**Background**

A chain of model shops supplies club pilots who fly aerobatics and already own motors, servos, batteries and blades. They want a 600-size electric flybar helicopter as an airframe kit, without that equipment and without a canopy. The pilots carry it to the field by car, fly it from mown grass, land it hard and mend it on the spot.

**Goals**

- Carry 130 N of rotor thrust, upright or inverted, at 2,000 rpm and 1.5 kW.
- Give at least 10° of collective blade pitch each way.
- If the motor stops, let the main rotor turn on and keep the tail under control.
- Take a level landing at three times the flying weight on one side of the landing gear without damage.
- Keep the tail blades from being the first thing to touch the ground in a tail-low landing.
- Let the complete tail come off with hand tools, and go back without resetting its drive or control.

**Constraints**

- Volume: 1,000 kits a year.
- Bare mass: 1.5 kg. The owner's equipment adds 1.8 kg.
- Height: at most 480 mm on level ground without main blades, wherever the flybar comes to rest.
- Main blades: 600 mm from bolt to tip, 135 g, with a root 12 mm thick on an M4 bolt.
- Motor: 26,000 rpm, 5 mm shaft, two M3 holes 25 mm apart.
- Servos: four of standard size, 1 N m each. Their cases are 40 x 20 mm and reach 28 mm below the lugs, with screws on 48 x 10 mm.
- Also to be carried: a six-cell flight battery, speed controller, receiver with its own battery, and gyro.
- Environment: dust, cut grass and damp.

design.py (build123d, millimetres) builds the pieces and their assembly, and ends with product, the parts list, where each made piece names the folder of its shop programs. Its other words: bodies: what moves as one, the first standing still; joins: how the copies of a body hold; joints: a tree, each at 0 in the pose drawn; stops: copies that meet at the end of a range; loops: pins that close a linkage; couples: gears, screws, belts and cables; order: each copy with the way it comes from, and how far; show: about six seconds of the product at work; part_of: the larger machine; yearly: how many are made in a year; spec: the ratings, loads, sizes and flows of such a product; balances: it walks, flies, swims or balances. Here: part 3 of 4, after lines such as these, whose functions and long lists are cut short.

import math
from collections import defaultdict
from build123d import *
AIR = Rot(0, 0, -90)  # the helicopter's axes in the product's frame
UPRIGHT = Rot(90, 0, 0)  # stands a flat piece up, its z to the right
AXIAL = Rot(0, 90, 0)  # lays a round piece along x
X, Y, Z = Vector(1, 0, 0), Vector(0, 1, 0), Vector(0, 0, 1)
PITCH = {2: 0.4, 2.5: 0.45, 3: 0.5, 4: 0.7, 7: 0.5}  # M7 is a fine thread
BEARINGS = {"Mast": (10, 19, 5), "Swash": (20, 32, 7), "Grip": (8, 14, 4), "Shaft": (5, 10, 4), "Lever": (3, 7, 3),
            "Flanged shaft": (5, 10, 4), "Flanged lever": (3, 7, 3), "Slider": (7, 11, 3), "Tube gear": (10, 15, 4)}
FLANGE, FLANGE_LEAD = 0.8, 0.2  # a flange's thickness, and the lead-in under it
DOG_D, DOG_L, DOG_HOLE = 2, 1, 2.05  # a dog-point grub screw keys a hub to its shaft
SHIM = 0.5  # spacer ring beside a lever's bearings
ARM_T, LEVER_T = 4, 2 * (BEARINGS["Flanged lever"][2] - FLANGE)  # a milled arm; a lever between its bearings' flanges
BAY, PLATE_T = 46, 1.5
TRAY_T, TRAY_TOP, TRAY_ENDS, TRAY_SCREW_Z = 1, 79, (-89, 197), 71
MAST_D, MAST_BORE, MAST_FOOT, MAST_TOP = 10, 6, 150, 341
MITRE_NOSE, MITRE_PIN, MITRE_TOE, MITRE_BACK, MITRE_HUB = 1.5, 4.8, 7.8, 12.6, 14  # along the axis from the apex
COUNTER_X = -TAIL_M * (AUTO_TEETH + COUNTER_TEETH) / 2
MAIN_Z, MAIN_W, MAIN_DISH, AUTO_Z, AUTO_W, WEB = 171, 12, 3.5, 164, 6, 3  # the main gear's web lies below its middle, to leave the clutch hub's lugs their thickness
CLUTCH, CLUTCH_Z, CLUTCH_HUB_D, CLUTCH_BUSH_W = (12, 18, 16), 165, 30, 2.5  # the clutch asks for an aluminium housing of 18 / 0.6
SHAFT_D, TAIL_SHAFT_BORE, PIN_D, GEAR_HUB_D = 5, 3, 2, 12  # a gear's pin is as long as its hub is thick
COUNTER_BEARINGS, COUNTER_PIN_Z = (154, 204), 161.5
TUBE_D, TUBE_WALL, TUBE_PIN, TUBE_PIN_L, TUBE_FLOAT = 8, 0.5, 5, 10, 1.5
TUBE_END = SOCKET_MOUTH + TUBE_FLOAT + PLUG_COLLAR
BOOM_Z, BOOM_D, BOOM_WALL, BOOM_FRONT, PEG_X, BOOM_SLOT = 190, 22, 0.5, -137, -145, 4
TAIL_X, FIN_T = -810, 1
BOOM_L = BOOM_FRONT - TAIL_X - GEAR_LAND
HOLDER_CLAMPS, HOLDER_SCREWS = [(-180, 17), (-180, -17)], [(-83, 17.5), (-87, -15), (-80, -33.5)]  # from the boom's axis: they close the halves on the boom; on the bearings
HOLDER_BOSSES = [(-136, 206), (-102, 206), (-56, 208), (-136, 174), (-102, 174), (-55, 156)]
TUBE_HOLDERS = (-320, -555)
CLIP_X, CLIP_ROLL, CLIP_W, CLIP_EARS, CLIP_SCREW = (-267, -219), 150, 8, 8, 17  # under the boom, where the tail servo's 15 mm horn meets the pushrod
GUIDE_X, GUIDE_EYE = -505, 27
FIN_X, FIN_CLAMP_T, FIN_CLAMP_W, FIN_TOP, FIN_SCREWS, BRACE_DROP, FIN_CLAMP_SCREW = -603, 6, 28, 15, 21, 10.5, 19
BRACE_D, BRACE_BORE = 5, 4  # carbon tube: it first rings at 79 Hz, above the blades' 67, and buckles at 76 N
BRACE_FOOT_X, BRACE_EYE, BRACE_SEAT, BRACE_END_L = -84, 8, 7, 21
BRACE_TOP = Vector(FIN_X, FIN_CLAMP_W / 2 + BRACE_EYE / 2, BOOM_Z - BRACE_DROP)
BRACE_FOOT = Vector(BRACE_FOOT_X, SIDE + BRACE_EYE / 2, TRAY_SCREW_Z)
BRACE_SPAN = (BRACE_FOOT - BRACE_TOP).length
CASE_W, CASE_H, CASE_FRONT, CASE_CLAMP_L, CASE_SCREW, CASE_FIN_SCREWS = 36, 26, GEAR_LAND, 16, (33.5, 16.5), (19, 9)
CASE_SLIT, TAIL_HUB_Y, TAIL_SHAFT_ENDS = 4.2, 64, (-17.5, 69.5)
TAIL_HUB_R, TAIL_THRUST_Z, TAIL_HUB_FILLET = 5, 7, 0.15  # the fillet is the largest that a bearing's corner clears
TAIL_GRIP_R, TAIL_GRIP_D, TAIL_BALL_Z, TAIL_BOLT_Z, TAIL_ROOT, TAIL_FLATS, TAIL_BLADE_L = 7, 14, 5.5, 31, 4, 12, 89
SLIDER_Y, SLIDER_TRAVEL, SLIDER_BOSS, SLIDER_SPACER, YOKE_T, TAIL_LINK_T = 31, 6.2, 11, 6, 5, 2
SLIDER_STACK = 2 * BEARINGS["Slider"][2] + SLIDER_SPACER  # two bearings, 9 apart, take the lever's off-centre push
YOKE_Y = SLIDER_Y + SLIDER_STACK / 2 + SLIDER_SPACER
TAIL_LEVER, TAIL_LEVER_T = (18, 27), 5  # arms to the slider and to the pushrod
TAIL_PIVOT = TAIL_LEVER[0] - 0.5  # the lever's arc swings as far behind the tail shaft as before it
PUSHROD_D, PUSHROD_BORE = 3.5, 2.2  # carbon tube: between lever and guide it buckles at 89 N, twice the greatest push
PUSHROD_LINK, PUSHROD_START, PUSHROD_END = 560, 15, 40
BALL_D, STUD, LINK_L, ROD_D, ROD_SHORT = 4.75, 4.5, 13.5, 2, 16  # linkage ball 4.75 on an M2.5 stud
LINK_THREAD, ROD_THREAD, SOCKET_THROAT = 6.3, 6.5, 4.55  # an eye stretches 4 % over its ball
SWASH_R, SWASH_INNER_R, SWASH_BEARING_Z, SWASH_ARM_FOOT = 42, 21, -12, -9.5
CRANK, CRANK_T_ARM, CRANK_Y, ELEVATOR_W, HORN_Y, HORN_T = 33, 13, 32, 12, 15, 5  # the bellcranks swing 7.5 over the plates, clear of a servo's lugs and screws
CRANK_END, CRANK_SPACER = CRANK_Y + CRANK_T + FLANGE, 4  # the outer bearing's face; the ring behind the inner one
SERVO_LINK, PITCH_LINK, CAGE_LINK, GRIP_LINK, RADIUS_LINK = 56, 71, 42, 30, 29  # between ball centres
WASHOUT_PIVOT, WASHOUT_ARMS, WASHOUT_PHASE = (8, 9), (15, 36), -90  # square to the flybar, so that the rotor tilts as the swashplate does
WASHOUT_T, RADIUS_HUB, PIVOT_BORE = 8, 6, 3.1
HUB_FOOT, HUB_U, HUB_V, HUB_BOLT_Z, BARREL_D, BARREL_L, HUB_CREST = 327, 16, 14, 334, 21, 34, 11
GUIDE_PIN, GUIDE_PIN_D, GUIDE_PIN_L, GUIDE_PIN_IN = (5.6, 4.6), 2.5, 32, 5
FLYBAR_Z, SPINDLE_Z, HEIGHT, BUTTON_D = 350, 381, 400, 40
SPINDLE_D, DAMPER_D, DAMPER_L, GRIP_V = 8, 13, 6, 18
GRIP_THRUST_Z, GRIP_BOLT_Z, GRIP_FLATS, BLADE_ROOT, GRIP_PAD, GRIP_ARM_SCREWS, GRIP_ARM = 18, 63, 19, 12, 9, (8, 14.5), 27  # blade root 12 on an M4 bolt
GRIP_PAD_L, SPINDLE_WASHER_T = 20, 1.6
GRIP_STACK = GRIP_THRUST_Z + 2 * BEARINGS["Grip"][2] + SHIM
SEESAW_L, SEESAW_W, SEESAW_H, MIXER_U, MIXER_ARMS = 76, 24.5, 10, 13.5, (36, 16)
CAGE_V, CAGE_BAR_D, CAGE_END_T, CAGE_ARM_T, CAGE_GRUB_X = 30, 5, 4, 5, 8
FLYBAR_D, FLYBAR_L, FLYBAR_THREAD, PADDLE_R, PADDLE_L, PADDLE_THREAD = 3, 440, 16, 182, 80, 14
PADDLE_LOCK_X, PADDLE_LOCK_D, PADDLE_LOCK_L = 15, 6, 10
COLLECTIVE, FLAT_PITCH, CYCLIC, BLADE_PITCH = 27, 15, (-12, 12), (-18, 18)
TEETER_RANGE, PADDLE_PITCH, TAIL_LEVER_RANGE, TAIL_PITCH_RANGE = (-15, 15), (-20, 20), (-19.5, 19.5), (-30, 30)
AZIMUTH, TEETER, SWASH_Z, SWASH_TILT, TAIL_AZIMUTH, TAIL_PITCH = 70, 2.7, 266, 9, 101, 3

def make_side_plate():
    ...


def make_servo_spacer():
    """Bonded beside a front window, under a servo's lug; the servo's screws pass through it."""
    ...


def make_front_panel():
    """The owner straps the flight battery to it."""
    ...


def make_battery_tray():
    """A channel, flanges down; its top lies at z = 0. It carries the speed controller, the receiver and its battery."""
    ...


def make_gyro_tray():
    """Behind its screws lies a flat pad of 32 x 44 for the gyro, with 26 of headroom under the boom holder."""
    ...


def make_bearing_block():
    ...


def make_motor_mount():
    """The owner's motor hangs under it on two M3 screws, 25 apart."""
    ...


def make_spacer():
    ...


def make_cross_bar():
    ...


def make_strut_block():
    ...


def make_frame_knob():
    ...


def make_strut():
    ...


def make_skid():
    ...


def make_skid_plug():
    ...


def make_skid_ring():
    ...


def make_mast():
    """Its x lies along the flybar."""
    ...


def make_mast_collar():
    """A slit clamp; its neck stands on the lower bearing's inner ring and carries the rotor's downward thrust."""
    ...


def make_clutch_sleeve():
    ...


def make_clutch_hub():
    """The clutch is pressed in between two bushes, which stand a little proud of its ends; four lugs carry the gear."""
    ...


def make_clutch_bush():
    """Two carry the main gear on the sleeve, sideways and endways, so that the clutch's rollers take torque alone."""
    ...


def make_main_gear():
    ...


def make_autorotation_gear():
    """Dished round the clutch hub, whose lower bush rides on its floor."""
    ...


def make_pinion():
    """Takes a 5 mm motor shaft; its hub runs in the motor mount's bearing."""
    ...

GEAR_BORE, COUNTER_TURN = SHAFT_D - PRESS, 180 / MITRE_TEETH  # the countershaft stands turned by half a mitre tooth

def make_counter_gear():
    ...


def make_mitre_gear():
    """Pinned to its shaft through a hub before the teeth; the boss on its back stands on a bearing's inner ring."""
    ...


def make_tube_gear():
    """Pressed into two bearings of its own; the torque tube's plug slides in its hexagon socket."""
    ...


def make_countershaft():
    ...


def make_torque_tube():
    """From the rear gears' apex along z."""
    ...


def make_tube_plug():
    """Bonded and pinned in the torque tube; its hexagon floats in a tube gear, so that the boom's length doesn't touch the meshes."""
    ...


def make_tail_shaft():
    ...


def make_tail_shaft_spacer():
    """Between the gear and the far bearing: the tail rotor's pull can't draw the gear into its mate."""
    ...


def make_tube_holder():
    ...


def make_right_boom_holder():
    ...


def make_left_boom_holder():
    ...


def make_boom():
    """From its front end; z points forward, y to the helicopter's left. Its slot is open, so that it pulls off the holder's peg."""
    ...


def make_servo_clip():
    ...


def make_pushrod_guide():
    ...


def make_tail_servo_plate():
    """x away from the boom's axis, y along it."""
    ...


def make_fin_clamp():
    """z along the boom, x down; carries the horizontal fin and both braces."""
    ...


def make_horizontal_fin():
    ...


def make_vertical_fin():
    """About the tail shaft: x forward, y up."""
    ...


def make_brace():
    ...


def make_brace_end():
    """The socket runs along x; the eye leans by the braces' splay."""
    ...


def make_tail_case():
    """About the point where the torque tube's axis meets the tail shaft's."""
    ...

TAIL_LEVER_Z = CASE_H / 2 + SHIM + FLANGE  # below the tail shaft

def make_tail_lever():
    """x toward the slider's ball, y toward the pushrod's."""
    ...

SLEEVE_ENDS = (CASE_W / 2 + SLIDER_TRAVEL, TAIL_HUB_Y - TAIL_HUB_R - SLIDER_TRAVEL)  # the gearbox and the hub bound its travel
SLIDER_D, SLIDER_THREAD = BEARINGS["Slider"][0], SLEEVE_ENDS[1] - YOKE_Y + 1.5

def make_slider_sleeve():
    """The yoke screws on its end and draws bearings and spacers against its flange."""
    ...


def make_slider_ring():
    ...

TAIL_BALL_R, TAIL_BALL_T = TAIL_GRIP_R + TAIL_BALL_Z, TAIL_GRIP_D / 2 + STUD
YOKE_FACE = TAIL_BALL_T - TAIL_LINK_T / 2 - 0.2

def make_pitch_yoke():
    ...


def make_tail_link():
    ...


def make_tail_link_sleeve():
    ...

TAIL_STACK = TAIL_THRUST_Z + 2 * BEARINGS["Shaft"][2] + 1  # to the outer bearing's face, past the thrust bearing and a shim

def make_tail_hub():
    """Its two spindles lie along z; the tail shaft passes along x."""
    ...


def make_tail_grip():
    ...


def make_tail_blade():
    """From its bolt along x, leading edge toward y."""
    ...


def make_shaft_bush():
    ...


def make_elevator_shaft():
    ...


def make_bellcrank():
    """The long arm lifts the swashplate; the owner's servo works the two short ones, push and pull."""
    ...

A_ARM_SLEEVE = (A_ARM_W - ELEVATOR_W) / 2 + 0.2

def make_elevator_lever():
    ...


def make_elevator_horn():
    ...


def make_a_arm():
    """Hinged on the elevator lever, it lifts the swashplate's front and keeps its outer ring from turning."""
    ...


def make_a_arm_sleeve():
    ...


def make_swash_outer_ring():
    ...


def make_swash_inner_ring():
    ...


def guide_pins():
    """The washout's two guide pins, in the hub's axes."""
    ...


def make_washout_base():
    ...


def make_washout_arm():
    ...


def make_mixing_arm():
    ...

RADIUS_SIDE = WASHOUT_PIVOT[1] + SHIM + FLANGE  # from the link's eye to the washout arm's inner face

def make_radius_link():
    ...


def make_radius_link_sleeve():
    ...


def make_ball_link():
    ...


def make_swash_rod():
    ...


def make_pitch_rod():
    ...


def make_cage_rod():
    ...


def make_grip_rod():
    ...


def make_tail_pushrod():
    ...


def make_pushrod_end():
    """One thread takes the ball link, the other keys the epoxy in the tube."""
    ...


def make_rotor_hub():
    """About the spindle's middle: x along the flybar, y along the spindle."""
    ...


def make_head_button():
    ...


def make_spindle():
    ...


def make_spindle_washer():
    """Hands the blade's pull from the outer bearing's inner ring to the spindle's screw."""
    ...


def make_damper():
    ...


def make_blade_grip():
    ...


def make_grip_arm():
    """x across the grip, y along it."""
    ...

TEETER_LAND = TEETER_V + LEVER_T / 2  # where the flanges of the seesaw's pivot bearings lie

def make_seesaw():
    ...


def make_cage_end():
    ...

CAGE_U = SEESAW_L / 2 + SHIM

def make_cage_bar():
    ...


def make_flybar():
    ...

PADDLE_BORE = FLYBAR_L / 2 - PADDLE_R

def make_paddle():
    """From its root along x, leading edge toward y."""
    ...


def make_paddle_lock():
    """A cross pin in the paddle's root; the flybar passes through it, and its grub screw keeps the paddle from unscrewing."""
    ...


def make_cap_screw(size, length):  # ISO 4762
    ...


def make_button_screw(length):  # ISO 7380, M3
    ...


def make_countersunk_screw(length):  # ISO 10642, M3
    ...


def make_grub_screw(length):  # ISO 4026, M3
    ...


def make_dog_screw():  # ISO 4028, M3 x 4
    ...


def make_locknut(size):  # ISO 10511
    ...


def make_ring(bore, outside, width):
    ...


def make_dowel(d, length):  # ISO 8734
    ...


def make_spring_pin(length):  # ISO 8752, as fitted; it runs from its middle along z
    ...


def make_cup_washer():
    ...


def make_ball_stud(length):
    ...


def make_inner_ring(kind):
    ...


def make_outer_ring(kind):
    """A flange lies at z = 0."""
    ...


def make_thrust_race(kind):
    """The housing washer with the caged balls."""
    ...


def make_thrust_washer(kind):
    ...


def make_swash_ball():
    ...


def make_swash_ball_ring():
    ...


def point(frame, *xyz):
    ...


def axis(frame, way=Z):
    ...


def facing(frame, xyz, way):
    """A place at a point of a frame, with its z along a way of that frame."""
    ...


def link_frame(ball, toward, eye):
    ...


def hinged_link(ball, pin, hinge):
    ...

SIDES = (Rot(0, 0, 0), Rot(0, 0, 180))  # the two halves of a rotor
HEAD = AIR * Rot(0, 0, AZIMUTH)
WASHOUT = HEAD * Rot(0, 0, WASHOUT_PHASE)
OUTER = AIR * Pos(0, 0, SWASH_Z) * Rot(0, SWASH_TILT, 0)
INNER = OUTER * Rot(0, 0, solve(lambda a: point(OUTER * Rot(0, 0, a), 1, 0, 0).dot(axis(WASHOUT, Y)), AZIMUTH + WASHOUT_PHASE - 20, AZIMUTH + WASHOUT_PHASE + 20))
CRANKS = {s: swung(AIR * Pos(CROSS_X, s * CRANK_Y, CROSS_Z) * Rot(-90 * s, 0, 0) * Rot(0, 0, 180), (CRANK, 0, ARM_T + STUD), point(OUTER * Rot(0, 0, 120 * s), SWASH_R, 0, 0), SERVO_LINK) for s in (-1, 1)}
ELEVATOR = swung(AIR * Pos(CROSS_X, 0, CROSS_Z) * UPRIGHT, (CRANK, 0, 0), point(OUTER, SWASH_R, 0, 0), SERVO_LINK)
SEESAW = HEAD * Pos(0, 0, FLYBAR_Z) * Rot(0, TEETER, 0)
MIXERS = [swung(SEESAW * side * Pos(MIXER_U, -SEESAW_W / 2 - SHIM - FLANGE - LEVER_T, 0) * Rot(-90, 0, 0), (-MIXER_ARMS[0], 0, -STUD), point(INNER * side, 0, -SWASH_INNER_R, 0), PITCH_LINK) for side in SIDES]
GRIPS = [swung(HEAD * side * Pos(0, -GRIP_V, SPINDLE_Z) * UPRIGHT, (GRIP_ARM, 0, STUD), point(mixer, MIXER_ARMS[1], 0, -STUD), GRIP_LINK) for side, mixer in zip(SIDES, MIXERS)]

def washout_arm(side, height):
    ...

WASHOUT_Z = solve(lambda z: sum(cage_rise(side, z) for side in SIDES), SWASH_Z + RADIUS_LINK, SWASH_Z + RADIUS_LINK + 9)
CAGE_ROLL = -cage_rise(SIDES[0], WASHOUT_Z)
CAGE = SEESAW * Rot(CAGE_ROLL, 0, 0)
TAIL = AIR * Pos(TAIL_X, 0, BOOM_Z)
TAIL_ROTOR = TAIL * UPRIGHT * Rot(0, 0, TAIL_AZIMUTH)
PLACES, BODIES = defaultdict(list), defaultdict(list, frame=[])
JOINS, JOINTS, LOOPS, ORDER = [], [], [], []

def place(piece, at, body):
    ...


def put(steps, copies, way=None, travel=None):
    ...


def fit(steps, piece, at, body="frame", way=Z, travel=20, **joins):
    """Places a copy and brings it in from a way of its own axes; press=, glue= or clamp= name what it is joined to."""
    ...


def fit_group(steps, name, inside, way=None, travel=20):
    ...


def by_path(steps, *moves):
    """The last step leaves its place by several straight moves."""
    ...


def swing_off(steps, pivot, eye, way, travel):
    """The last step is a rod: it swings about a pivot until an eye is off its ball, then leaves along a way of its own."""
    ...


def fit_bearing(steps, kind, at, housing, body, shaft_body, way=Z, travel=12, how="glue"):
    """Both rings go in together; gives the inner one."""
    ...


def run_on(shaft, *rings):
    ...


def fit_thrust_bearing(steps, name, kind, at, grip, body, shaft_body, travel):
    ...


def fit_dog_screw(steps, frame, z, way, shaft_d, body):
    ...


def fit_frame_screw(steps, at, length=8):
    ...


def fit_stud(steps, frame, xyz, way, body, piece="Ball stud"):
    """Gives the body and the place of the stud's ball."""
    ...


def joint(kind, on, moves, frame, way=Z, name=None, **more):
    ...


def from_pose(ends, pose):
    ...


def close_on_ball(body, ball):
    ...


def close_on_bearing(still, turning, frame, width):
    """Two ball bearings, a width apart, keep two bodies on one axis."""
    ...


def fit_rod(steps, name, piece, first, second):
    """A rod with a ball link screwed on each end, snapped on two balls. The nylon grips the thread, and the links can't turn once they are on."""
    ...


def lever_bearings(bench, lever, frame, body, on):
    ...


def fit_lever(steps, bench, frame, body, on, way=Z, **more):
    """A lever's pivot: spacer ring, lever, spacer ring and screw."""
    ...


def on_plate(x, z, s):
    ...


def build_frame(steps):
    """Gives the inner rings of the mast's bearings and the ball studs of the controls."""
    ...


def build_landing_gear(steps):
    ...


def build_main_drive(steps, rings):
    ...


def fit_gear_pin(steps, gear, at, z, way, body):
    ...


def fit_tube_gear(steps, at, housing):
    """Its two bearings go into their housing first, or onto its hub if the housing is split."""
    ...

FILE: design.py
def build_tail_rotor(steps):
    """Gives the ball stud of the pushrod."""
    lean = math.degrees(math.asin((TAIL_LEVER[0] - TAIL_PIVOT) / (SLIDER_BOSS + STUD)))
    width, pitch_ring = BEARINGS["Slider"][2], TAIL * Pos(0, -SLIDER_Y, 0) * UPRIGHT * Rot(0, 0, -90 - lean)
    ring = fit(bench := [], "Slider ring", pitch_ring, "slider ring")
    inner = fit_bearing(bench, "Slider", pitch_ring * Pos(0, 0, -SLIDER_STACK / 2), ring, "slider ring", "tail slider", -Z, how="press")
    ring_ball = fit_stud(bench, pitch_ring, (SLIDER_BOSS, 0, 0), X, "slider ring")
    sleeve = fit(bench, "Slider sleeve", TAIL_ROTOR, "tail slider", -Z, 32)
    fit(bench, "Slider spacer", pitch_ring * Pos(0, 0, width - SLIDER_STACK / 2), "tail slider", travel=28)
    run_on(sleeve, inner, fit_bearing(bench, "Slider", facing(pitch_ring, (0, 0, SLIDER_STACK / 2), -Z), ring, "slider ring", "tail slider", -Z, 22, "press"))
    fit(bench, "Slider spacer", pitch_ring * Pos(0, 0, SLIDER_STACK / 2), "tail slider")
    fit(bench, "Pitch yoke", TAIL_ROTOR * Pos(0, 0, YOKE_Y), "tail slider")
    fit_group(steps, "tail slider", bench, axis(TAIL_ROTOR), 50)
    joint("turn-slide", "tail rotor", "tail slider", TAIL_ROTOR * Pos(0, 0, YOKE_Y))

    at = TAIL * Pos(TAIL_PIVOT, -SLIDER_Y, -TAIL_LEVER_Z) * Rot(0, 180, 0)
    lever_bearings(bench := [], fit(bench, "Tail lever", at, "tail lever"), at, "tail lever", "frame")
    lever_ball = fit_stud(bench, at, (0, TAIL_LEVER[1], TAIL_LEVER_T), Z, "tail lever", "Long ball stud")
    fit_lever(steps, bench, at, "tail lever", "frame", range=TAIL_LEVER_RANGE)
    joint("ball", "tail lever", "slider ring", ring_ball[1])
    close_on_bearing("slider ring", "tail slider", pitch_ring, SLIDER_STACK - width)

    hub = fit(bench := [], "Tail hub", TAIL_ROTOR * Pos(0, 0, TAIL_HUB_Y) * AXIAL, "tail rotor")
    links, width = [], BEARINGS["Shaft"][2]
    for k, side in enumerate(SIDES):
        body = f"tail grip {k + 1}"
        at = TAIL_ROTOR * side * Plane(origin=(TAIL_GRIP_R, 0, TAIL_HUB_Y), x_dir=Y, z_dir=X).location * Rot(0, 0, -TAIL_PITCH)
        grip = fit(aside := [], "Tail grip", at, body)
        run_on(hub, fit_bearing(aside, "Shaft", at, grip, body, "tail rotor", -Z, how="press"))
        fit_thrust_bearing(aside, "Tail thrust bearing", "Shaft", at * Pos(0, 0, TAIL_THRUST_Z), grip, body, "tail rotor", 34)
        fit(aside, "Spacer ring 5", at * Pos(0, 0, TAIL_THRUST_Z + width), "tail rotor", travel=32)
        run_on(hub, fit_bearing(aside, "Shaft", at * Pos(0, 0, TAIL_STACK - width), grip, body, "tail rotor", travel=32, how="press"))
        links.append(fit_stud(aside, at, (TAIL_GRIP_D / 2, 0, TAIL_BALL_Z), X, body))
        fit_group(bench, body, aside, axis(at), TAIL_STACK + 3)
        fit(bench, "Tail hub shim", at * Pos(0, 0, TAIL_STACK), "tail rotor", travel=30)
        fit(bench, "Screw M3x8", at * Pos(0, 0, TAIL_STACK + SHIM), "tail rotor", travel=35)
        fit(bench, "Tail blade", at * Plane(origin=(0, 0, TAIL_BOLT_Z), x_dir=Z, z_dir=Y).location, body, X)  # its bolt is set so that it just swings
        fit(bench, "Tail blade bolt", facing(at, (0, TAIL_FLATS / 2, TAIL_BOLT_Z), Y), body)
        fit(bench, "Locknut M3", facing(at, (0, -TAIL_FLATS / 2, TAIL_BOLT_Z), -Y), body, travel=8)
        joint("hinge", "tail rotor", body, at * Pos(0, 0, TAIL_BALL_Z), name=f"tail pitch {k + 1}", range=TAIL_PITCH_RANGE)
    fit_group(steps, "tail rotor", bench, axis(TAIL_ROTOR), 15)
    fit_dog_screw(steps, TAIL_ROTOR, TAIL_HUB_Y, Y, SHAFT_D, "tail rotor")
    for k, (side, ball) in enumerate(zip(SIDES, links)):
        body, pin = f"tail link {k + 1}", facing(TAIL_ROTOR * side, (TAIL_BALL_R, YOKE_FACE, YOKE_Y + YOKE_T / 2), Y)
        centre = pin * Pos(0, 0, (ball[1].position - pin.position).dot(axis(pin)))
        fit(steps, "Tail link", link_frame(ball[1].position, centre.position, axis(pin)), body, travel=6)
        fit(steps, "Tail link sleeve", pin, "tail slider", travel=6)
        fit(steps, "Screw M2x6", pin * Pos(0, 0, TAIL_LINK_T + 0.4), "tail slider", travel=8)
        joint("hinge", "tail slider", body, centre)
        close_on_ball(body, ball)
    return lever_ball


def on_boom(x):
    return AIR * Pos(x, 0, BOOM_Z)


TUBE_GEARS = (on_boom(COUNTER_X) * Rot(0, -90, 0), TAIL * AXIAL)  # from each apex toward the tube


def fit_holder_screws(steps, places):
    for x, z in places:
        fit(steps, "Screw M3x16", facing(on_boom(x), (0, -5, z), -Y))
        fit(steps, "Locknut M3", facing(on_boom(x), (0, 5, z), Y), travel=8)


def build_boom_holder(steps):
    """The front tail drive, shut in between the holder's halves; gives the halves."""
    turned = AIR * Pos(COUNTER_X, 0, 0) * Rot(0, 0, COUNTER_TURN)
    shaft = fit(aside := [], "Countershaft", turned * Rot(0, 0, 90), "countershaft")
    gear = fit(aside, "Counter gear", turned * Pos(0, 0, AUTO_Z), "countershaft", -Z, press=shaft)
    fit_gear_pin(aside, gear, turned, COUNTER_PIN_Z, Y, "countershaft")
    gear = fit(aside, "Mitre gear", at := turned * Pos(0, 0, BOOM_Z) * Rot(0, 0, 90), "countershaft", press=shaft)
    fit_gear_pin(aside, gear, at, MITRE_PIN, X, "countershaft")
    for z, way in zip(COUNTER_BEARINGS, (-Z, Z)):
        run_on(shaft, fit_bearing(aside, "Shaft", AIR * Pos(COUNTER_X, 0, z), None, "frame", "countershaft", way))
    fit_group(bench := [], "countershaft", aside)
    fit_tube_gear(aside := [], TUBE_GEARS[0], None)
    fit_group(bench, "front tube gear", aside, axis(AIR, -X))
    halves = [fit(bench, f"{name} boom holder", on_boom(0) * UPRIGHT, way=way) for name, way in (("Right", Z), ("Left", -Z))]
    fit_holder_screws(bench, HOLDER_SCREWS)
    for x, z in HOLDER_BOSSES:
        fit(bench, "Spacer", facing(AIR, (x, -BAY / 2, z), Y), travel=50)
    fit_group(steps, "boom holder", bench, axis(AIR, -X), 110)
    for s in (1, -1):
        for x, z in HOLDER_BOSSES:
            fit_frame_screw(steps, on_plate(x, z, s))
    joint("hinge", "frame", "countershaft", on_boom(COUNTER_X))
    return halves


def build_tail(steps, holder):
    """The whole tail plugs into the holder from behind; two clamp screws and the braces hold it."""
    tube = fit(drive := [], "Torque tube", TAIL * AXIAL, "torque tube")
    for k, x in enumerate(TUBE_HOLDERS):
        rubber = fit(aside := [], "Tube holder", at := on_boom(x) * AXIAL)
        run_on(tube, fit_bearing(aside, "Grip", at, rubber, "frame", "torque tube", -Z, how="press"))  # a drop of instant adhesive keeps it in its place
        fit_group(drive, f"tube holder {k + 1}", aside, axis(at, -Z), x - TAIL_X + 10)
    for at in TUBE_GEARS:
        plug = fit(drive, "Tube plug", at, "torque tube", -Z, glue=tube)
        fit(drive, "Pin 2x10", facing(at, (0, 0, TUBE_END + TUBE_PIN), X), "torque tube", travel=14, press=plug)

    boom = fit(bench := [], "Boom", on_boom(BOOM_FRONT) * AXIAL)
    JOINS.extend([half, boom, "clamp"] for half in holder)
    fit_group(bench, "torque tube", drive, axis(AIR, X), BOOM_L + 30)
    JOINS.extend([f"Tube holder-{k + 1}", boom, "press"] for k in range(len(TUBE_HOLDERS)))
    upright = lambda x: on_boom(x) * Rot(-CLIP_ROLL, 0, 0) * Rot(0, -90, 0)
    for x in CLIP_X[::-1]:
        fit(bench, "Servo clip", upright(x), travel=x - TAIL_X, clamp=boom)
    fit(bench, "Tail servo plate", upright(sum(CLIP_X) / 2) * Pos(0, -CLIP_EARS / 2, 0) * UPRIGHT)
    fit(bench, "Pushrod guide", guide := on_boom(GUIDE_X) * AXIAL, way=-Z, travel=GUIDE_X - TAIL_X, clamp=boom)
    for at, plate, length in [(upright(x), PLATE_T, 14) for x in CLIP_X] + [(guide, 0, 12)]:
        fit(bench, f"Screw M2.5x{length}", facing(at, (CLIP_SCREW, -CLIP_EARS / 2 - plate, 0), -Y))
        fit(bench, "Locknut M2.5", facing(at, (CLIP_SCREW, CLIP_EARS / 2, 0), Y), travel=6)
    fit(bench, "Fin clamp", at := on_boom(FIN_X) * AXIAL, way=-Z, travel=FIN_X - TAIL_X, clamp=boom)
    fit(bench, "Screw M2.5x12", facing(at, (FIN_CLAMP_SCREW, -5.5, 0), -Y))
    fit(bench, "Horizontal fin", at := on_boom(FIN_X) * Pos(0, 0, FIN_TOP))
    for s in (1, -1):
        fit(bench, "Button screw M3x6", at * Pos(0, s * FIN_SCREWS / 2, FIN_T))

    case = fit(aside := [], "Tail case", TAIL, clamp=boom)
    rings = [fit_bearing(aside, "Flanged shaft", facing(TAIL, (0, s * MITRE_HUB, 0), s * Y), case, "frame", "tail rotor", -Z, how="press") for s in (1, -1)]
    fit_tube_gear(aside, TUBE_GEARS[1], case)
    gear = fit(aside, "Mitre gear", at := TAIL_ROTOR * Rot(0, 180, 0), "tail rotor", travel=25)
    aside[-1]["from"] = axis(AIR, -X)
    fit(aside, "Tail shaft spacer", TAIL * UPRIGHT * Pos(0, 0, -MITRE_NOSE), "tail rotor", -X)
    run_on(fit(aside, "Tail shaft", TAIL_ROTOR * Rot(0, 0, 180), "tail rotor", travel=40, press=gear), *rings)
    fit_gear_pin(aside, gear, at, MITRE_PIN, -X, "tail rotor")
    fit_group(bench, "tail case", aside, axis(AIR, -X), 45)
    fit(bench, "Screw M2.5x12", facing(TAIL, (CASE_SCREW[0], -5.5, CASE_SCREW[1]), -Y))
    fit(bench, "Vertical fin", TAIL * Pos(0, CASE_W / 2 + FIN_T, 0) * UPRIGHT, way=-Z)
    for s in (1, -1):
        fit(bench, "Button screw M3x6", facing(TAIL, (CASE_FIN_SCREWS[0], CASE_W / 2 + FIN_T, s * CASE_FIN_SCREWS[1]), Y))
    joint("hinge", "frame", "torque tube", on_boom(TUBE_HOLDERS[0]), X)
    joint("hinge", "frame", "tail rotor", TAIL, -Y)
    _, ball = build_tail_rotor(bench)

    eye = point(guide, GUIDE_EYE, 0, 0)
    at = link_frame(ball.position, eye, axis(ball))
    ends = (at, at * Pos(PUSHROD_LINK, 0, 0) * Rot(0, 0, 180))
    pushrod = fit(aside := [], "Tail pushrod", at * Pos(PUSHROD_START, 0, 0) * AXIAL, "pushrod")
    for end in ends:
        fit(aside, "Pushrod end", end * Pos(ROD_SHORT / 2, 0, 0) * AXIAL, "pushrod", -Z, glue=pushrod)
    fit(aside, "Ball link", at, "pushrod", -X, 8)
    fit_group(bench, "pushrod", aside)
    swing_off(bench, eye, at, axis(at, -X), PUSHROD_LINK / 2 + 20)
    fit(bench, "Ball link", ends[1] * Rot(CLIP_ROLL - 90, 0, 0), "pushrod", -X, 8)  # its eye faces the tail servo's horn
    joint("ball", "tail lever", "pushrod", at)
    LOOPS.append({"between": ["pushrod", "frame"], "type": "slot", "at": eye, "axis": axis(at), "along": axis(at, X)})  # it slides in the guide's round eye

    fit_group(steps, "tail", bench, axis(AIR, -X), 130)
    fit_holder_screws(steps, HOLDER_CLAMPS)
    for s in (1, -1):
        top, foot = (point(AIR, p.X, s * p.Y, p.Z) for p in (BRACE_TOP, BRACE_FOOT))
        ends = [link_frame(top, foot, axis(AIR, -s * Y)), link_frame(foot, top, axis(AIR, s * Y))]
        brace = fit(aside := [], "Brace", ends[0] * Pos(BRACE_SEAT, 0, 0) * AXIAL)
        for end in ends:
            fit(aside, "Brace end", end, way=-X, glue=brace)
        fit_group(steps, f"brace {s}", aside, axis(AIR, s * Y))
        fit(steps, "Screw M3x12", facing(AIR, (FIN_X, s * (BRACE_TOP.Y + BRACE_EYE / 2), BRACE_TOP.Z), s * Y))
        fit(steps, "Screw M3x16", (at := on_plate(BRACE_FOOT_X, TRAY_SCREW_Z, s)) * Pos(0, 0, BRACE_EYE))
        fit(steps, "Locknut M3", at * Pos(0, 0, -PLATE_T - TRAY_T) * Rot(180, 0, 0), travel=8)


def build_swashplate(steps, crank_balls):
    """Gives the inner ring's four ball studs."""
    inner = fit(bench := [], "Swash inner ring", INNER, "swash inner")
    put(bench, [ring := place("Swash ball ring", INNER, "swash inner"), place("Swash ball", HEAD * Pos(0, 0, SWASH_Z), "swash ball")], axis(INNER), 12)
    JOINS.append([ring, inner, "press"])
    balls = [fit_stud(bench, INNER * Rot(0, 0, 90 * k), (SWASH_INNER_R - STUD, 0, 0), X, "swash inner") for k in range(4)]
    outer = fit(aside := [], "Swash outer ring", OUTER, "swash outer")
    JOINS.append([fit_bearing(aside, "Swash", OUTER * Pos(0, 0, SWASH_BEARING_Z), outer, "swash outer", "swash inner"), inner, "glue"])
    arms = {s: fit_stud(aside, OUTER * Rot(0, 0, 120 * s), (SWASH_R - STUD, 0, 0), X, "swash outer") for s in (-1, 0, 1)}
    fit_group(bench, "outer ring", aside, axis(OUTER, -Z))
    fit_group(steps, "swashplate", bench, axis(AIR), MAST_TOP - SWASH_Z + 20)
    joint("slide", "rotor", "swash ball", AIR * Pos(0, 0, SWASH_Z), name="collective", range=[0, COLLECTIVE], after={"cyclic.tilt": 0, "cyclic.lean": 0}, holds_by="hand")  # falls back until the owner fits servos
    joint("ball", "swash ball", "swash inner", INNER, name="cyclic", range={"tilt": from_pose(CYCLIC, 0), "lean": from_pose(CYCLIC, -SWASH_TILT)}, after=FLAT)
    joint("hinge", "swash inner", "swash outer", OUTER * Pos(0, 0, SWASH_BEARING_Z + 3))

    pin = ELEVATOR * Pos(CRANK, 0, 0)
    fit(steps, "A-arm", at := hinged_link(arms[0][1].position, pin.position, axis(AIR, Y)), "a-arm", travel=10)
    steps[-1]["from"] = axis(AIR, X)
    for s in (1, -1):
        at = facing(pin, (0, 0, s * ELEVATOR_W / 2), s * Z)
        for piece, z, length in (("A-arm sleeve", 0, A_ARM_SLEEVE), ("Screw M2x8", A_ARM_SLEEVE, 8)):  # with the lever raised, the key passes the plate's round window
            fit(steps, piece, at * Pos(0, 0, z), "elevator")
            by_path(steps, axis(at) * (length + 0.5), axis(AIR, X) * 15, axis(AIR) * 70)
    joint("hinge", "frame", "elevator", ELEVATOR)
    joint("hinge", "elevator", "a-arm", pin)
    close_on_ball("a-arm", arms[0])
    for s, name in ((-1, "right"), (1, "left")):
        joint("hinge", "elevator", f"{name} bellcrank", CRANKS[s], s * Z)
        fit_rod(steps, f"{name} swash rod", "Swash rod", crank_balls[s], arms[s])
    return balls


def build_washout(steps, swash_balls):
    """Gives the ball studs of its arms."""
    fit(bench := [], "Washout base", WASHOUT * Pos(0, 0, WASHOUT_Z), "washout")
    joint("slide", "rotor", "washout", AIR * Pos(0, 0, WASHOUT_Z))
    arms, balls = [washout_arm(side, WASHOUT_Z) for side in SIDES], []
    for k, at in enumerate(arms):
        body = f"washout arm {k + 1}"
        lever_bearings(aside := [], fit(aside, "Washout arm", at, body), at, body, "washout")
        balls.append(fit_stud(aside, at, (WASHOUT_ARMS[1], 0, 0), -Z, body))
        fit_lever(bench, aside, at, body, "washout")
    fit_group(steps, "washout", bench, axis(AIR), 60)
    for k, (at, ball) in enumerate(zip(arms, (swash_balls[2], swash_balls[0]))):
        arm, body, pin = f"washout arm {k + 1}", f"radius link {k + 1}", facing(at, (-WASHOUT_ARMS[0], 0, LEVER_T), Z)
        link = hinged_link(ball[1].position, point(pin, 0, 0, -RADIUS_SIDE - LEVER_T), axis(pin))
        fit(steps, "Radius link", link, body)
        off_ball = axis(link) * math.copysign(4, axis(link).dot(axis(ball[1])))
        by_path(steps, off_ball, off_ball + axis(link, X) * 12)
        fit(steps, "Radius link sleeve", pin, arm, travel=14)
        fit(steps, "Screw M2x10", pin * Pos(0, 0, RADIUS_HUB + 0.4), arm)
        joint("hinge", arm, body, pin * Pos(0, 0, RADIUS_HUB / 2))
        close_on_ball(body, ball)
    return balls

def build_head(steps, swash_balls, washout_balls):
    centre, width = HEAD * Pos(0, 0, SPINDLE_Z), BEARINGS["Grip"][2]
    hub = fit(bench := [], "Rotor hub", centre, "rotor")
    seesaw = fit(aside := [], "Seesaw", SEESAW, "seesaw")
    flybar_rings = [fit_bearing(aside, "Lever", facing(SEESAW * side, (SEESAW_L / 2 - BEARINGS["Lever"][2], 0, 0), X), seesaw, "seesaw", "flybar") for side in SIDES]
    fit_group(bench, "seesaw", aside, axis(HEAD, -Z), 35)
    for side in SIDES:
        fit_bearing(bench, "Flanged lever", facing(SEESAW * side, (0, TEETER_LAND + FLANGE, 0), -Y), seesaw, "seesaw", "rotor", -Z, how="press")
        fit(bench, "Spacer ring 3", at := facing(SEESAW * side, (0, TEETER_LAND + FLANGE, 0), Y), "rotor")
        fit(bench, "Button screw M3x8", at * Pos(0, 0, SHIM), "rotor")
    joint("hinge", "rotor", "seesaw", SEESAW, Y, "teeter", range=from_pose(TEETER_RANGE, TEETER), after={name: FLAT[name] for name in FLAT if name != "teeter"})
    for pin in guide_pins():
        fit(bench, "Pin 2.5x32", HEAD * Pos(pin + Z * (HUB_FOOT + GUIDE_PIN_IN - GUIDE_PIN_L)), "rotor", -Z, glue=hub)
    dampers = [fit(bench, "Damper", facing(centre * side, (0, BARREL_L / 2 - DAMPER_L, 0), Y), "rotor", press=hub) for side in SIDES]
    spindle = fit(bench, "Spindle", centre * UPRIGHT, "rotor", travel=70, press=dampers[0])  # it rocks a few degrees in both dampers as the blades flap

    rods = []
    for k, (at, mixer) in enumerate(zip(GRIPS, MIXERS)):
        body, arm = f"blade pitch {k + 1}", f"mixing arm {k + 1}"
        lever_bearings(aside := [], fit(aside, "Mixing arm", mixer, arm), mixer, arm, "seesaw")
        long_ball, short_ball = (fit_stud(aside, mixer, (x, 0, 0), -Z, arm) for x in (-MIXER_ARMS[0], MIXER_ARMS[1]))
        fit_lever(bench, aside, mixer, arm, "seesaw", -Z)
        rods.append(long_ball)
        fit(bench, "Spacer ring 8", at * Pos(0, 0, BARREL_L / 2 - GRIP_V), "rotor", travel=32)
        grip = fit(aside := [], "Blade grip", at, body)
        run_on(spindle, fit_bearing(aside, "Grip", at, grip, body, "rotor", -Z, how="press"))
        stack = at * Pos(0, 0, GRIP_THRUST_Z)
        fit_thrust_bearing(aside, "Thrust bearing", "Grip", stack, grip, body, "rotor", 55)
        fit(aside, "Spindle shim", stack * Pos(0, 0, width), "rotor", travel=55)
        fit_bearing(aside, "Grip", stack * Pos(0, 0, width + SHIM), grip, body, "rotor", travel=55, how="press")
        fit(aside, "Grip arm", at * UPRIGHT, body, X)
        for z in GRIP_ARM_SCREWS:
            fit(aside, "Screw M2.5x8", facing(at, (GRIP_PAD + ARM_T, 0, z), X), body)
        grip_ball = fit_stud(aside, at, (GRIP_ARM, 0, 0), Z, body)
        fit_group(bench, body, aside, axis(at), 35)
        fit(bench, "Spindle washer", at * Pos(0, 0, GRIP_STACK), "rotor", travel=50)
        fit(bench, "Screw M4x10", at * Pos(0, 0, GRIP_STACK + SPINDLE_WASHER_T), "rotor", travel=55)
        fit(bench, "Blade bolt", facing(at, (0, GRIP_FLATS / 2, GRIP_BOLT_Z), Y), body, travel=33)
        fit(bench, "Locknut M4", facing(at, (0, -GRIP_FLATS / 2, GRIP_BOLT_Z), -Y), body, travel=13)
        joint("hinge", "rotor", body, at * Pos(0, 0, GRIP_STACK / 2), -Z, range=from_pose(BLADE_PITCH, math.degrees(math.asin(axis(at, -X).Z))), after=LEVEL)
        fit_rod(bench, f"grip rod {k + 1}", "Grip rod", short_ball, grip_ball)
    fit(bench, "Head button", centre * Pos(0, 0, HUB_CREST), "rotor")
    fit(bench, "Countersunk screw M3x12", HEAD * Pos(0, 0, HEIGHT), "rotor")

    flybar = fit(bench, "Flybar", CAGE * AXIAL, "flybar", travel=FLYBAR_L / 2 + 50)
    run_on(flybar, *flybar_rings)
    cage_balls = []
    for side in SIDES:
        fit(bench, "Spacer ring 3", facing(CAGE * side, (SEESAW_L / 2, 0, 0), X), "flybar", travel=FLYBAR_L / 2)
        fit(bench, "Cage end", at := CAGE * side * Pos(CAGE_U, 0, 0), "flybar", X, FLYBAR_L / 2)
        fit(bench, "Grub screw M3x3", at * Pos(CAGE_GRUB_X, 0, FLYBAR_D / 2 + 3), "flybar", travel=6)
    for side in SIDES:
        fit(bench, "Cage bar", CAGE * side * Pos(0, -CAGE_V, 0) * AXIAL * Rot(0, 0, 90), "flybar", -X)
        for s in (1, -1):
            fit(bench, "Screw M2.5x8", facing(CAGE * side, (s * (CAGE_U + CAGE_END_T), -CAGE_V, 0), s * X), "flybar")
        cage_balls.append(fit_stud(bench, CAGE * side, (0, -CAGE_V - CAGE_BAR_D / 2, 0), -Y, "flybar"))
        fit(aside := [], "Paddle", CAGE * side * Pos(PADDLE_R, 0, 0) * Rot(180, 0, 0), "flybar")
        fit(aside, "Paddle lock", at := CAGE * side * Pos(PADDLE_R + PADDLE_LOCK_X, 0, 0), "flybar", travel=12)
        fit_group(bench, f"paddle {len(cage_balls)}", aside, axis(at, X), 45)  # screwed on, lined up with the cage, and locked
        fit(bench, "Grub screw M3x3", at * Pos(0, 0, FLYBAR_D / 2 + 3), "flybar", travel=6)
    joint("hinge", "seesaw", "flybar", CAGE, X, "paddle pitch", range=from_pose(PADDLE_PITCH, CAGE_ROLL), after={"collective": FLAT_PITCH, "teeter": -TEETER})

    fit_group(steps, "head", bench, axis(HEAD), 50)
    fit(steps, "Screw M3x20", facing(HEAD, (0, -HUB_V / 2, HUB_BOLT_Z), -Y), "rotor", travel=22)
    fit(steps, "Locknut M3", facing(HEAD, (0, HUB_V / 2, HUB_BOLT_Z), Y), "rotor", travel=7)
    for k in range(2):
        fit_rod(steps, f"cage rod {k + 1}", "Cage rod", washout_balls[k], cage_balls[k])
        fit_rod(steps, f"pitch rod {k + 1}", "Pitch rod", swash_balls[3 - 2 * k], rods[k])


LEVEL = {"cyclic.tilt": 0, "cyclic.lean": SWASH_TILT, "teeter": -TEETER}  # swashplate and flybar level
FLAT = {"collective": FLAT_PITCH, **LEVEL}  # and the blades at no pitch
STEPS = []
MAST_RINGS, CRANK_BALLS = build_frame(STEPS)
build_landing_gear(STEPS)
build_main_drive(STEPS, MAST_RINGS)
build_tail(STEPS, build_boom_holder(STEPS))
SWASH_BALLS = build_swashplate(STEPS, CRANK_BALLS)
build_head(STEPS, SWASH_BALLS, build_washout(STEPS, SWASH_BALLS))


def copies(name, piece):
    return [at * piece for at in PLACES[name]]


if __name__ == "__main__":
    assembly = Compound(children=[
        *copies("Side plate", make_side_plate()),  # Side plate
        *copies("Front panel", make_front_panel()),  # Front panel
        *copies("Tail servo plate", make_tail_servo_plate()),  # Tail servo plate
        *copies("Horizontal fin", make_horizontal_fin()),  # Horizontal fin
        *copies("Vertical fin", make_vertical_fin()),  # Vertical fin
        *copies("Battery tray", make_battery_tray()),  # Battery tray
        *copies("Gyro tray", make_gyro_tray()),  # Gyro tray
        *copies("Torque tube", make_torque_tube()),  # Torque tube
        *copies("Spacer", make_spacer()),  # Spacer
        *copies("Cross bar", make_cross_bar()),  # Cross bar
        *copies("Strut block", make_strut_block()),  # Strut block
        *copies("Frame knob", make_frame_knob()),  # Frame knob
        *copies("Shaft bush", make_shaft_bush()),  # Shaft bush
        *copies("Motor mount", make_motor_mount()),  # Motor mount
        *copies("Mast collar", make_mast_collar()),  # Mast collar
        *copies("Clutch hub", make_clutch_hub()),  # Clutch hub
        *copies("Fin clamp", make_fin_clamp()),  # Fin clamp
        *copies("Tail case", make_tail_case()),  # Tail case
        *copies("Tail shaft spacer", make_tail_shaft_spacer()),  # Tail shaft spacer
        *copies("Tail grip", make_tail_grip()),  # Tail grip
        *copies("Pitch yoke", make_pitch_yoke()),  # Pitch yoke
        *copies("Blade grip", make_blade_grip()),  # Blade grip
        *copies("Grip arm", make_grip_arm()),  # Grip arm
        *copies("Washout arm", make_washout_arm()),  # Washout arm
        *copies("Mixing arm", make_mixing_arm()),  # Mixing arm
        *copies("Cage end", make_cage_end()),  # Cage end
        *copies("Cage bar", make_cage_bar()),  # Cage bar
        *copies("Elevator lever", make_elevator_lever()),  # Elevator lever
        *copies("Elevator horn", make_elevator_horn()),  # Elevator horn
        *copies("Bearing block", make_bearing_block()),  # Bearing block
        *copies("Boom", make_boom()),  # Boom
        *copies("Brace", make_brace()),  # Brace
        *copies("Tail pushrod", make_tail_pushrod()),  # Tail pushrod
        *copies("Slider ring", make_slider_ring()),  # Slider ring
        *copies("Bellcrank", make_bellcrank()),  # Bellcrank
        *copies("Swash outer ring", make_swash_outer_ring()),  # Swash outer ring
        *copies("Washout base", make_washout_base()),  # Washout base
        *copies("Rotor hub", make_rotor_hub()),  # Rotor hub
        *copies("Head button", make_head_button()),  # Head button
        *copies("Swash inner ring", make_swash_inner_ring()),  # Swash inner ring
        *copies("Seesaw", make_seesaw()),  # Seesaw
        *copies("Skid", make_skid()),  # Skid
        *copies("Strut", make_strut()),  # Strut
        *copies("Right boom holder", make_right_boom_holder()),  # Right boom holder
        *copies("Left boom holder", make_left_boom_holder()),  # Left boom holder
        *copies("Brace end", make_brace_end()),  # Brace end
        *copies("Paddle", make_paddle()),  # Paddle
        *copies("Skid plug", make_skid_plug()),  # Skid plug
        *copies("Servo clip", make_servo_clip()),  # Servo clip
        *copies("Pushrod guide", make_pushrod_guide()),  # Pushrod guide
        *copies("Ball link", make_ball_link()),  # Ball link
        *copies("Radius link", make_radius_link()),  # Radius link
        *copies("A-arm", make_a_arm()),  # A-arm
        *copies("Tail lever", make_tail_lever()),  # Tail lever
        *copies("Tail link", make_tail_link()),  # Tail link
        *copies("Tail blade", make_tail_blade()),  # Tail blade
        *copies("Main gear", make_main_gear()),  # Main gear
        *copies("Autorotation gear", make_autorotation_gear()),  # Autorotation gear
        *copies("Mitre gear", make_mitre_gear()),  # Mitre gear
        *copies("Counter gear", make_counter_gear()),  # Counter gear
        *copies("Skid ring", make_skid_ring()),  # Skid ring
        *copies("Damper", make_damper()),  # Damper
        *copies("Tube holder", make_tube_holder()),  # Tube holder
        *copies("Mast", make_mast()),  # Mast
        *copies("Spindle", make_spindle()),  # Spindle
        *copies("Countershaft", make_countershaft()),  # Countershaft
        *copies("Tail shaft", make_tail_shaft()),  # Tail shaft
        *copies("Clutch sleeve", make_clutch_sleeve()),  # Clutch sleeve
        *copies("Pinion", make_pinion()),  # Pinion
        *copies("Elevator shaft", make_elevator_shaft()),  # Elevator shaft
        *copies("Tail hub", make_tail_hub()),  # Tail hub
        *copies("Spindle washer", make_spindle_washer()),  # Spindle washer
        *copies("Flybar", make_flybar()),  # Flybar
        *copies("Swash rod", make_swash_rod()),  # Swash rod
        *copies("Pitch rod", make_pitch_rod()),  # Pitch rod
        *copies("Cage rod", make_cage_rod()),  # Cage rod
        *copies("Grip rod", make_grip_rod()),  # Grip rod
        *copies("Pushrod end", make_pushrod_end()),  # Pushrod end
        *copies("Slider sleeve", make_slider_sleeve()),  # Slider sleeve
        *copies("Tail link sleeve", make_tail_link_sleeve()),  # Tail link sleeve
        *copies("Radius link sleeve", make_radius_link_sleeve()),  # Radius link sleeve
        *copies("A-arm sleeve", make_a_arm_sleeve()),  # A-arm sleeve
        *copies("Servo spacer", make_servo_spacer()),  # Servo spacer
        *copies("Clutch bush", make_clutch_bush()),  # Clutch bush
        *copies("Tube gear", make_tube_gear()),  # Tube gear
        *copies("Tube plug", make_tube_plug()),  # Tube plug
        *copies("Paddle lock", make_paddle_lock()),  # Paddle lock
        *copies("Ball stud", make_ball_stud(4)),  # Ball stud
        *copies("Bellcrank spacer", make_ring(5.05, 6.6, CRANK_SPACER)),  # Bellcrank spacer
        *copies("Bellcrank washer", make_ring(3.2, 7, SHIM)),  # Bellcrank washer
        *copies("Blade bolt", make_cap_screw(4, 30)),  # Blade bolt
        *copies("Button screw M3x12", make_button_screw(12)),  # Button screw M3x12
        *copies("Button screw M3x6", make_button_screw(6)),  # Button screw M3x6
        *copies("Button screw M3x8", make_button_screw(8)),  # Button screw M3x8
        *copies("Countersunk screw M3x12", make_countersunk_screw(12)),  # Countersunk screw M3x12
        *copies("Cup washer", make_cup_washer()),  # Cup washer
        *copies("Dog screw M3x4", make_dog_screw()),  # Dog screw M3x4
        *copies("Flanged lever bearing inner ring", make_inner_ring("Flanged lever")),  # Flanged lever bearing inner ring
        *copies("Flanged lever bearing outer ring", make_outer_ring("Flanged lever")),  # Flanged lever bearing outer ring
        *copies("Flanged shaft bearing inner ring", make_inner_ring("Flanged shaft")),  # Flanged shaft bearing inner ring
        *copies("Flanged shaft bearing outer ring", make_outer_ring("Flanged shaft")),  # Flanged shaft bearing outer ring
        *copies("Grip bearing inner ring", make_inner_ring("Grip")),  # Grip bearing inner ring
        *copies("Grip bearing outer ring", make_outer_ring("Grip")),  # Grip bearing outer ring
        *copies("Grub screw M3x3", make_grub_screw(3)),  # Grub screw M3x3
        *copies("Grub screw M3x6", make_grub_screw(6)),  # Grub screw M3x6
        *copies("Lever bearing inner ring", make_inner_ring("Lever")),  # Lever bearing inner ring
        *copies("Lever bearing outer ring", make_outer_ring("Lever")),  # Lever bearing outer ring
        *copies("Locknut M2.5", make_locknut(2.5)),  # Locknut M2.5
        *copies("Locknut M3", make_locknut(3)),  # Locknut M3
        *copies("Locknut M4", make_locknut(4)),  # Locknut M4
        *copies("Long ball stud", make_ball_stud(5)),  # Long ball stud
        *copies("Mast bearing inner ring", make_inner_ring("Mast")),  # Mast bearing inner ring
        *copies("Mast bearing outer ring", make_outer_ring("Mast")),  # Mast bearing outer ring
        *copies("Pin 2x10", make_spring_pin(TUBE_PIN_L)),  # Pin 2x10
        *copies("Pin 2x12", make_spring_pin(GEAR_HUB_D)),  # Pin 2x12
        *copies("Pin 2.5x32", make_dowel(GUIDE_PIN_D, GUIDE_PIN_L)),  # Pin 2.5x32
        *copies("Roller clutch", make_ring(*CLUTCH)),  # Roller clutch
        *copies("Screw M2.5x12", make_cap_screw(2.5, 12)),  # Screw M2.5x12
        *copies("Screw M2.5x14", make_cap_screw(2.5, 14)),  # Screw M2.5x14
        *copies("Screw M2.5x8", make_cap_screw(2.5, 8)),  # Screw M2.5x8
        *copies("Screw M2x10", make_cap_screw(2, 10)),  # Screw M2x10
        *copies("Screw M2x6", make_cap_screw(2, 6)),  # Screw M2x6
        *copies("Screw M2x8", make_cap_screw(2, 8)),  # Screw M2x8
        *copies("Screw M3x10", make_cap_screw(3, 10)),  # Screw M3x10
        *copies("Screw M3x12", make_cap_screw(3, 12)),  # Screw M3x12
        *copies("Screw M3x16", make_cap_screw(3, 16)),  # Screw M3x16
        *copies("Screw M3x20", make_cap_screw(3, 20)),  # Screw M3x20
        *copies("Screw M3x25", make_cap_screw(3, 25)),  # Screw M3x25
        *copies("Screw M3x8", make_cap_screw(3, 8)),  # Screw M3x8
        *copies("Screw M4x10", make_cap_screw(4, 10)),  # Screw M4x10
        *copies("Shaft bearing inner ring", make_inner_ring("Shaft")),  # Shaft bearing inner ring
        *copies("Shaft bearing outer ring", make_outer_ring("Shaft")),  # Shaft bearing outer ring
        *copies("Slider bearing inner ring", make_inner_ring("Slider")),  # Slider bearing inner ring
        *copies("Slider bearing outer ring", make_outer_ring("Slider")),  # Slider bearing outer ring
        *copies("Slider spacer", make_ring(7.05, 8, SLIDER_SPACER)),  # Slider spacer
        *copies("Spacer ring 3", make_ring(3.05, 4.3, SHIM)),  # Spacer ring 3
        *copies("Spacer ring 5", make_ring(5.05, 6.6, 1)),  # Spacer ring 5
        *copies("Spacer ring 8", make_ring(8.05, 10, GRIP_V - BARREL_L / 2)),  # Spacer ring 8
        *copies("Spindle shim", make_ring(8.05, 10, SHIM)),  # Spindle shim
        *copies("Swash ball", make_swash_ball()),  # Swash ball
        *copies("Swash ball ring", make_swash_ball_ring()),  # Swash ball ring
        *copies("Swash bearing inner ring", make_inner_ring("Swash")),  # Swash bearing inner ring
        *copies("Swash bearing outer ring", make_outer_ring("Swash")),  # Swash bearing outer ring
        *copies("Tail blade bolt", make_cap_screw(3, 18)),  # Tail blade bolt
        *copies("Tail hub shim", make_ring(3.05, 6, SHIM)),  # Tail hub shim
        *copies("Tail thrust bearing race", make_thrust_race("Shaft")),  # Tail thrust bearing race
        *copies("Tail thrust bearing washer", make_thrust_washer("Shaft")),  # Tail thrust bearing washer
        *copies("Thrust bearing race", make_thrust_race("Grip")),  # Thrust bearing race
        *copies("Thrust bearing washer", make_thrust_washer("Grip")),  # Thrust bearing washer
        *copies("Tube gear bearing inner ring", make_inner_ring("Tube gear")),  # Tube gear bearing inner ring
        *copies("Tube gear bearing outer ring", make_outer_ring("Tube gear")),  # Tube gear bearing outer ring
        *copies("Washer M3", make_ring(3.2, 7, 0.5)),  # Washer M3
    ])

ALLOY, BRIGHT, BLACK, STEEL = "aluminium 6061-T6", "aluminium", "black anodised", "bright steel"
PLATE = "aluminium 7075-T6"
BLADE_PULL = 2200  # newtons: a 600 blade of 135 g at 2000 rpm; it is spread over the bolt, and the two pulls cancel through the spindle
THRUST = 130  # newtons: four times the flying weight, upright or inverted
MESH_FORCE = 120  # newtons, sideways between pinion and main gear: 7 N m, or 1.5 kW at 2000 rpm


def made(folder, material, finish, **more):
    return {"folder": folder, "material": material, "finish": finish, **more}


def thread(male, size, start, end):
    return {"male": male, "d": size, "pitch": PITCH[size], "from": start, "to": end}


def both_ends(size, z0, z1, length):
    return [thread(True, size, [0, 0, z0], [0, 0, z0 + length]), thread(True, size, [0, 0, z1], [0, 0, z1 - length])]


def steel_part(name):
    return {"bought": name, "material": "steel", "finish": STEEL}


def carbon_tube(d, bore, length):
    return {"bought": f"pultruded carbon tube {d} x {bore}, cut to {length:.0f}", "material": "carbon fibre", "finish": "black plastic", "grams": round(math.pi / 4 * (d * d - bore * bore) * length * 1.55e-3, 1)}


def shanked_bolt(size, length, plain):
    """Its plain shank reaches into the far cheek, so that no thread is bent or sheared."""
    return {"bought": f"shanked socket bolt M{size} x {length}, class 12.9", "material": "alloy steel 42CrMo4", "finish": "blackened steel", "threads": [thread(True, size, [0, 0, -plain], [0, 0, -length])]}


PIECES = {
    "Side plate": made("side_plate", PLATE, BLACK),
    "Front panel": made("front_panel", PLATE, BLACK),
    "Tail servo plate": made("tail_servo_plate", PLATE, BLACK),
    "Horizontal fin": made("horizontal_fin", PLATE, BLACK),
    "Vertical fin": made("vertical_fin", PLATE, BLACK),
    "Battery tray": made("battery_tray", "aluminium 5052-H32", BRIGHT),
    "Gyro tray": made("gyro_tray", PLATE, BLACK),
    "Torque tube": made("torque_tube", ALLOY, BRIGHT),
    "Spacer": made("spacer", ALLOY, BRIGHT),
    "Cross bar": made("cross_bar", ALLOY, BRIGHT),
    "Strut block": made("strut_block", ALLOY, BRIGHT),
    "Frame knob": made("frame_knob", ALLOY, BRIGHT),
    "Shaft bush": made("shaft_bush", ALLOY, BRIGHT),
    "Motor mount": made("motor_mount", ALLOY, BRIGHT),
    "Mast collar": made("mast_collar", ALLOY, BRIGHT),
    "Clutch hub": made("clutch_hub", ALLOY, BRIGHT),
    "Fin clamp": made("fin_clamp", ALLOY, BRIGHT),
    "Tail case": made("tail_case", ALLOY, BRIGHT),
    "Tail shaft spacer": made("tail_shaft_spacer", ALLOY, BRIGHT),
    "Tail grip": made("tail_grip", ALLOY, BRIGHT),
    "Pitch yoke": made("pitch_yoke", ALLOY, BRIGHT, threads=[thread(False, SLIDER_D, [0, 0, 0], [0, 0, YOKE_T])]),
    "Blade grip": made("blade_grip", ALLOY, BRIGHT),
    "Grip arm": made("grip_arm", ALLOY, BRIGHT),
    "Washout arm": made("washout_arm", ALLOY, BRIGHT),
    "Mixing arm": made("mixing_arm", ALLOY, BRIGHT),
    "Cage end": made("cage_end", ALLOY, BRIGHT),
    "Cage bar": made("cage_bar", ALLOY, BRIGHT),
    "Elevator lever": made("elevator_lever", ALLOY, BRIGHT),
    "Elevator horn": made("elevator_horn", ALLOY, BRIGHT),
    "Bearing block": made("bearing_block", ALLOY, BLACK),
    "Boom": made("boom", ALLOY, BLACK),
    "Brace": carbon_tube(BRACE_D, BRACE_BORE, BRACE_SPAN - 2 * BRACE_SEAT),
    "Tail pushrod": carbon_tube(PUSHROD_D, PUSHROD_BORE, PUSHROD_LINK - 2 * PUSHROD_START),
    "Slider ring": made("slider_ring", ALLOY, BLACK),
    "Bellcrank": made("bellcrank", ALLOY, BLACK),
    "Swash outer ring": made("swash_outer_ring", ALLOY, BLACK),
    "Washout base": made("washout_base", ALLOY, BLACK),
    "Rotor hub": made("rotor_hub", ALLOY, BLACK),
    "Head button": made("head_button", ALLOY, BLACK),
    "Swash inner ring": made("swash_inner_ring", ALLOY, BLACK),
    "Seesaw": made("seesaw", ALLOY, BLACK),
    "Skid": made("skid", "aluminium 6061-T4", BLACK),
    "Strut": made("strut", "PA6-GF30", "black plastic"),
    "Right boom holder": made("right_boom_holder", "PA6-GF30", "black plastic"),
    "Left boom holder": made("left_boom_holder", "PA6-GF30", "black plastic"),
    "Brace end": made("brace_end", "PA6-GF30", "black plastic"),
    "Paddle": made("paddle", "PA6-GF30", "black plastic", threads=[thread(False, FLYBAR_D, [PADDLE_BORE - PADDLE_THREAD, 0, 0], [PADDLE_BORE + 1, 0, 0])]),
    "Skid plug": made("skid_plug", "PA6", "black plastic"),
    "Servo clip": made("servo_clip", "PA6", "black plastic"),
    "Pushrod guide": made("pushrod_guide", "PA6", "black plastic"),
    "Ball link": made("ball_link", "PA6", "black plastic", threads=[thread(False, ROD_D, [LINK_L, 0, 0], [LINK_L - LINK_THREAD, 0, 0])]),
    "Radius link": made("radius_link", "PA6", "black plastic"),
    "A-arm": made("a_arm", "PA6", "black plastic"),
    "Tail lever": made("tail_lever", "PA6", "black plastic"),
    "Tail link": made("tail_link", "PA6", "black plastic"),
    "Tail blade": made("tail_blade", "PA6-GF30", "white plastic"),
    "Main gear": made("main_gear", "acetal (POM)", "white plastic"),
    "Autorotation gear": made("autorotation_gear", "acetal (POM)", "white plastic"),
    "Mitre gear": made("mitre_gear", "acetal (POM)", "white plastic"),
    "Counter gear": made("counter_gear", "PA6", "white plastic"),
    "Skid ring": made("skid_ring", "rubber NBR", "black rubber"),
    "Damper": made("damper", "rubber NBR", "black rubber"),
    "Tube holder": made("tube_holder", "rubber NBR", "black rubber"),
    "Mast": made("mast", "hardened shaft steel", STEEL),
    "Spindle": made("spindle", "hardened shaft steel", STEEL),
    "Countershaft": made("countershaft", "hardened shaft steel", STEEL),
    "Tail shaft": made("tail_shaft", "hardened shaft steel", STEEL),
    "Clutch sleeve": made("clutch_sleeve", "bearing steel 100Cr6", STEEL),
    "Pinion": made("pinion", "case-hardening steel 16MnCr5", STEEL),
    "Elevator shaft": made("elevator_shaft", "stainless steel 303", STEEL),
    "Tail hub": made("tail_hub", "alloy steel 42CrMo4", STEEL),
    "Spindle washer": made("spindle_washer", "alloy steel 42CrMo4", STEEL),
    "Flybar": made("flybar", "stainless spring steel 301", STEEL, threads=both_ends(FLYBAR_D, -FLYBAR_L / 2, FLYBAR_L / 2, FLYBAR_THREAD)),
    "Swash rod": made("swash_rod", "stainless steel 304", STEEL, threads=both_ends(ROD_D, 0, SERVO_LINK - ROD_SHORT, ROD_THREAD)),
    "Pitch rod": made("pitch_rod", "stainless steel 304", STEEL, threads=both_ends(ROD_D, 0, PITCH_LINK - ROD_SHORT, ROD_THREAD)),
    "Cage rod": made("cage_rod", "stainless steel 304", STEEL, threads=both_ends(ROD_D, 0, CAGE_LINK - ROD_SHORT, ROD_THREAD)),
    "Grip rod": made("grip_rod", "stainless steel 304", STEEL, threads=both_ends(ROD_D, 0, GRIP_LINK - ROD_SHORT, ROD_THREAD)),
    "Pushrod end": made("pushrod_end", "stainless steel 304", STEEL, threads=both_ends(ROD_D, 0, PUSHROD_END - ROD_SHORT, ROD_THREAD)),
    "Slider sleeve": made("slider_sleeve", "brass C360", "brass", threads=[thread(True, SLIDER_D, [0, 0, SLEEVE_ENDS[1]], [0, 0, SLEEVE_ENDS[1] - SLIDER_THREAD])]),
    "Tail link sleeve": made("tail_link_sleeve", "brass C360", "brass"),
    "Radius link sleeve": made("radius_link_sleeve", "brass C360", "brass"),
    "A-arm sleeve": made("a_arm_sleeve", "brass C360", "brass"),
    "Servo spacer": made("servo_spacer", "ABS", "black plastic"),
    "Clutch bush": made("clutch_bush", "phosphor bronze", "bronze"),
    "Tube gear": made("tube_gear", "PA6", "white plastic"),
    "Tube plug": made("tube_plug", "aluminium 7075-T6", BRIGHT),
    "Paddle lock": made("paddle_lock", ALLOY, BRIGHT),
    "Ball stud": {**steel_part("linkage ball stud 4.75, M2.5 x 4"), "threads": [thread(True, 2.5, [0, 0, 0], [0, 0, -4])]},
    "Bellcrank spacer": steel_part("spacer ring 5 x 6.6 x 4"),
    "Bellcrank washer": {"bought": "ISO7089 M3", "finish": "zinc steel"},
    "Blade bolt": shanked_bolt(4, 30, 18),
    "Button screw M3x12": {"bought": "ISO7380 M3x12", "finish": "blackened steel"},
    "Button screw M3x6": {"bought": "ISO7380 M3x6", "finish": "blackened steel"},
    "Button screw M3x8": {"bought": "ISO7380 M3x8", "finish": "blackened steel"},
    "Countersunk screw M3x12": {"bought": "ISO10642 M3x12", "finish": "blackened steel"},
    "Cup washer": {"bought": "aluminium cup washer M3, 8 x 2.6", "material": "aluminium", "finish": BRIGHT},
    "Dog screw M3x4": {**steel_part("dog point set screw M3 x 4, ISO 4028"), "threads": [thread(True, 3, [0, 0, 0], [0, 0, DOG_L - 4])]},
    "Flanged lever bearing inner ring": steel_part("flanged ball bearing F683ZZ, 3 x 7 x 3"),
    "Flanged lever bearing outer ring": steel_part("flanged ball bearing F683ZZ, 3 x 7 x 3"),
    "Flanged shaft bearing inner ring": steel_part("flanged ball bearing MF105ZZ, 5 x 10 x 4"),
    "Flanged shaft bearing outer ring": steel_part("flanged ball bearing MF105ZZ, 5 x 10 x 4"),
    "Grip bearing inner ring": steel_part("shielded ball bearing MR148, 8 x 14 x 4"),
    "Grip bearing outer ring": steel_part("shielded ball bearing MR148, 8 x 14 x 4"),
    "Grub screw M3x3": {"bought": "ISO4026 M3x3", "finish": "blackened steel"},
    "Grub screw M3x6": {"bought": "ISO4026 M3x6", "finish": "blackened steel"},
    "Lever bearing inner ring": {"bought": "BEARING 683"},
    "Lever bearing outer ring": {"bought": "BEARING 683"},
    "Locknut M2.5": {"bought": "ISO10511 M2.5", "finish": "zinc steel"},
    "Locknut M3": {"bought": "ISO10511 M3", "finish": "zinc steel"},
    "Locknut M4": {"bought": "ISO10511 M4", "finish": "zinc steel"},
    "Long ball stud": {**steel_part("linkage ball stud 4.75, M2.5 x 5"), "threads": [thread(True, 2.5, [0, 0, 0], [0, 0, -5])]},
    "Mast bearing inner ring": {"bought": "BEARING 6800"},
    "Mast bearing outer ring": {"bought": "BEARING 6800"},
    "Pin 2x10": {"bought": "slotted spring pin ISO 8752 2 x 10, heavy duty, 2.82 kN", "material": "spring steel", "finish": "oiled spring steel", "flexible": True},
    "Pin 2x12": {"bought": "slotted spring pin ISO 8752 2 x 12, heavy duty, 2.82 kN", "material": "spring steel", "finish": "oiled spring steel", "flexible": True},
    "Pin 2.5x32": steel_part("hardened dowel pin 2.5 x 32, ISO 8734"),
    "Roller clutch": {**steel_part("drawn cup roller clutch HF1216, 12 x 18 x 16"), "grams": 11},
    "Screw M2.5x12": {"bought": "ISO4762 M2.5x12", "finish": "blackened steel"},
    "Screw M2.5x14": {"bought": "ISO4762 M2.5x14", "finish": "blackened steel"},
    "Screw M2.5x8": {"bought": "ISO4762 M2.5x8", "finish": "blackened steel"},
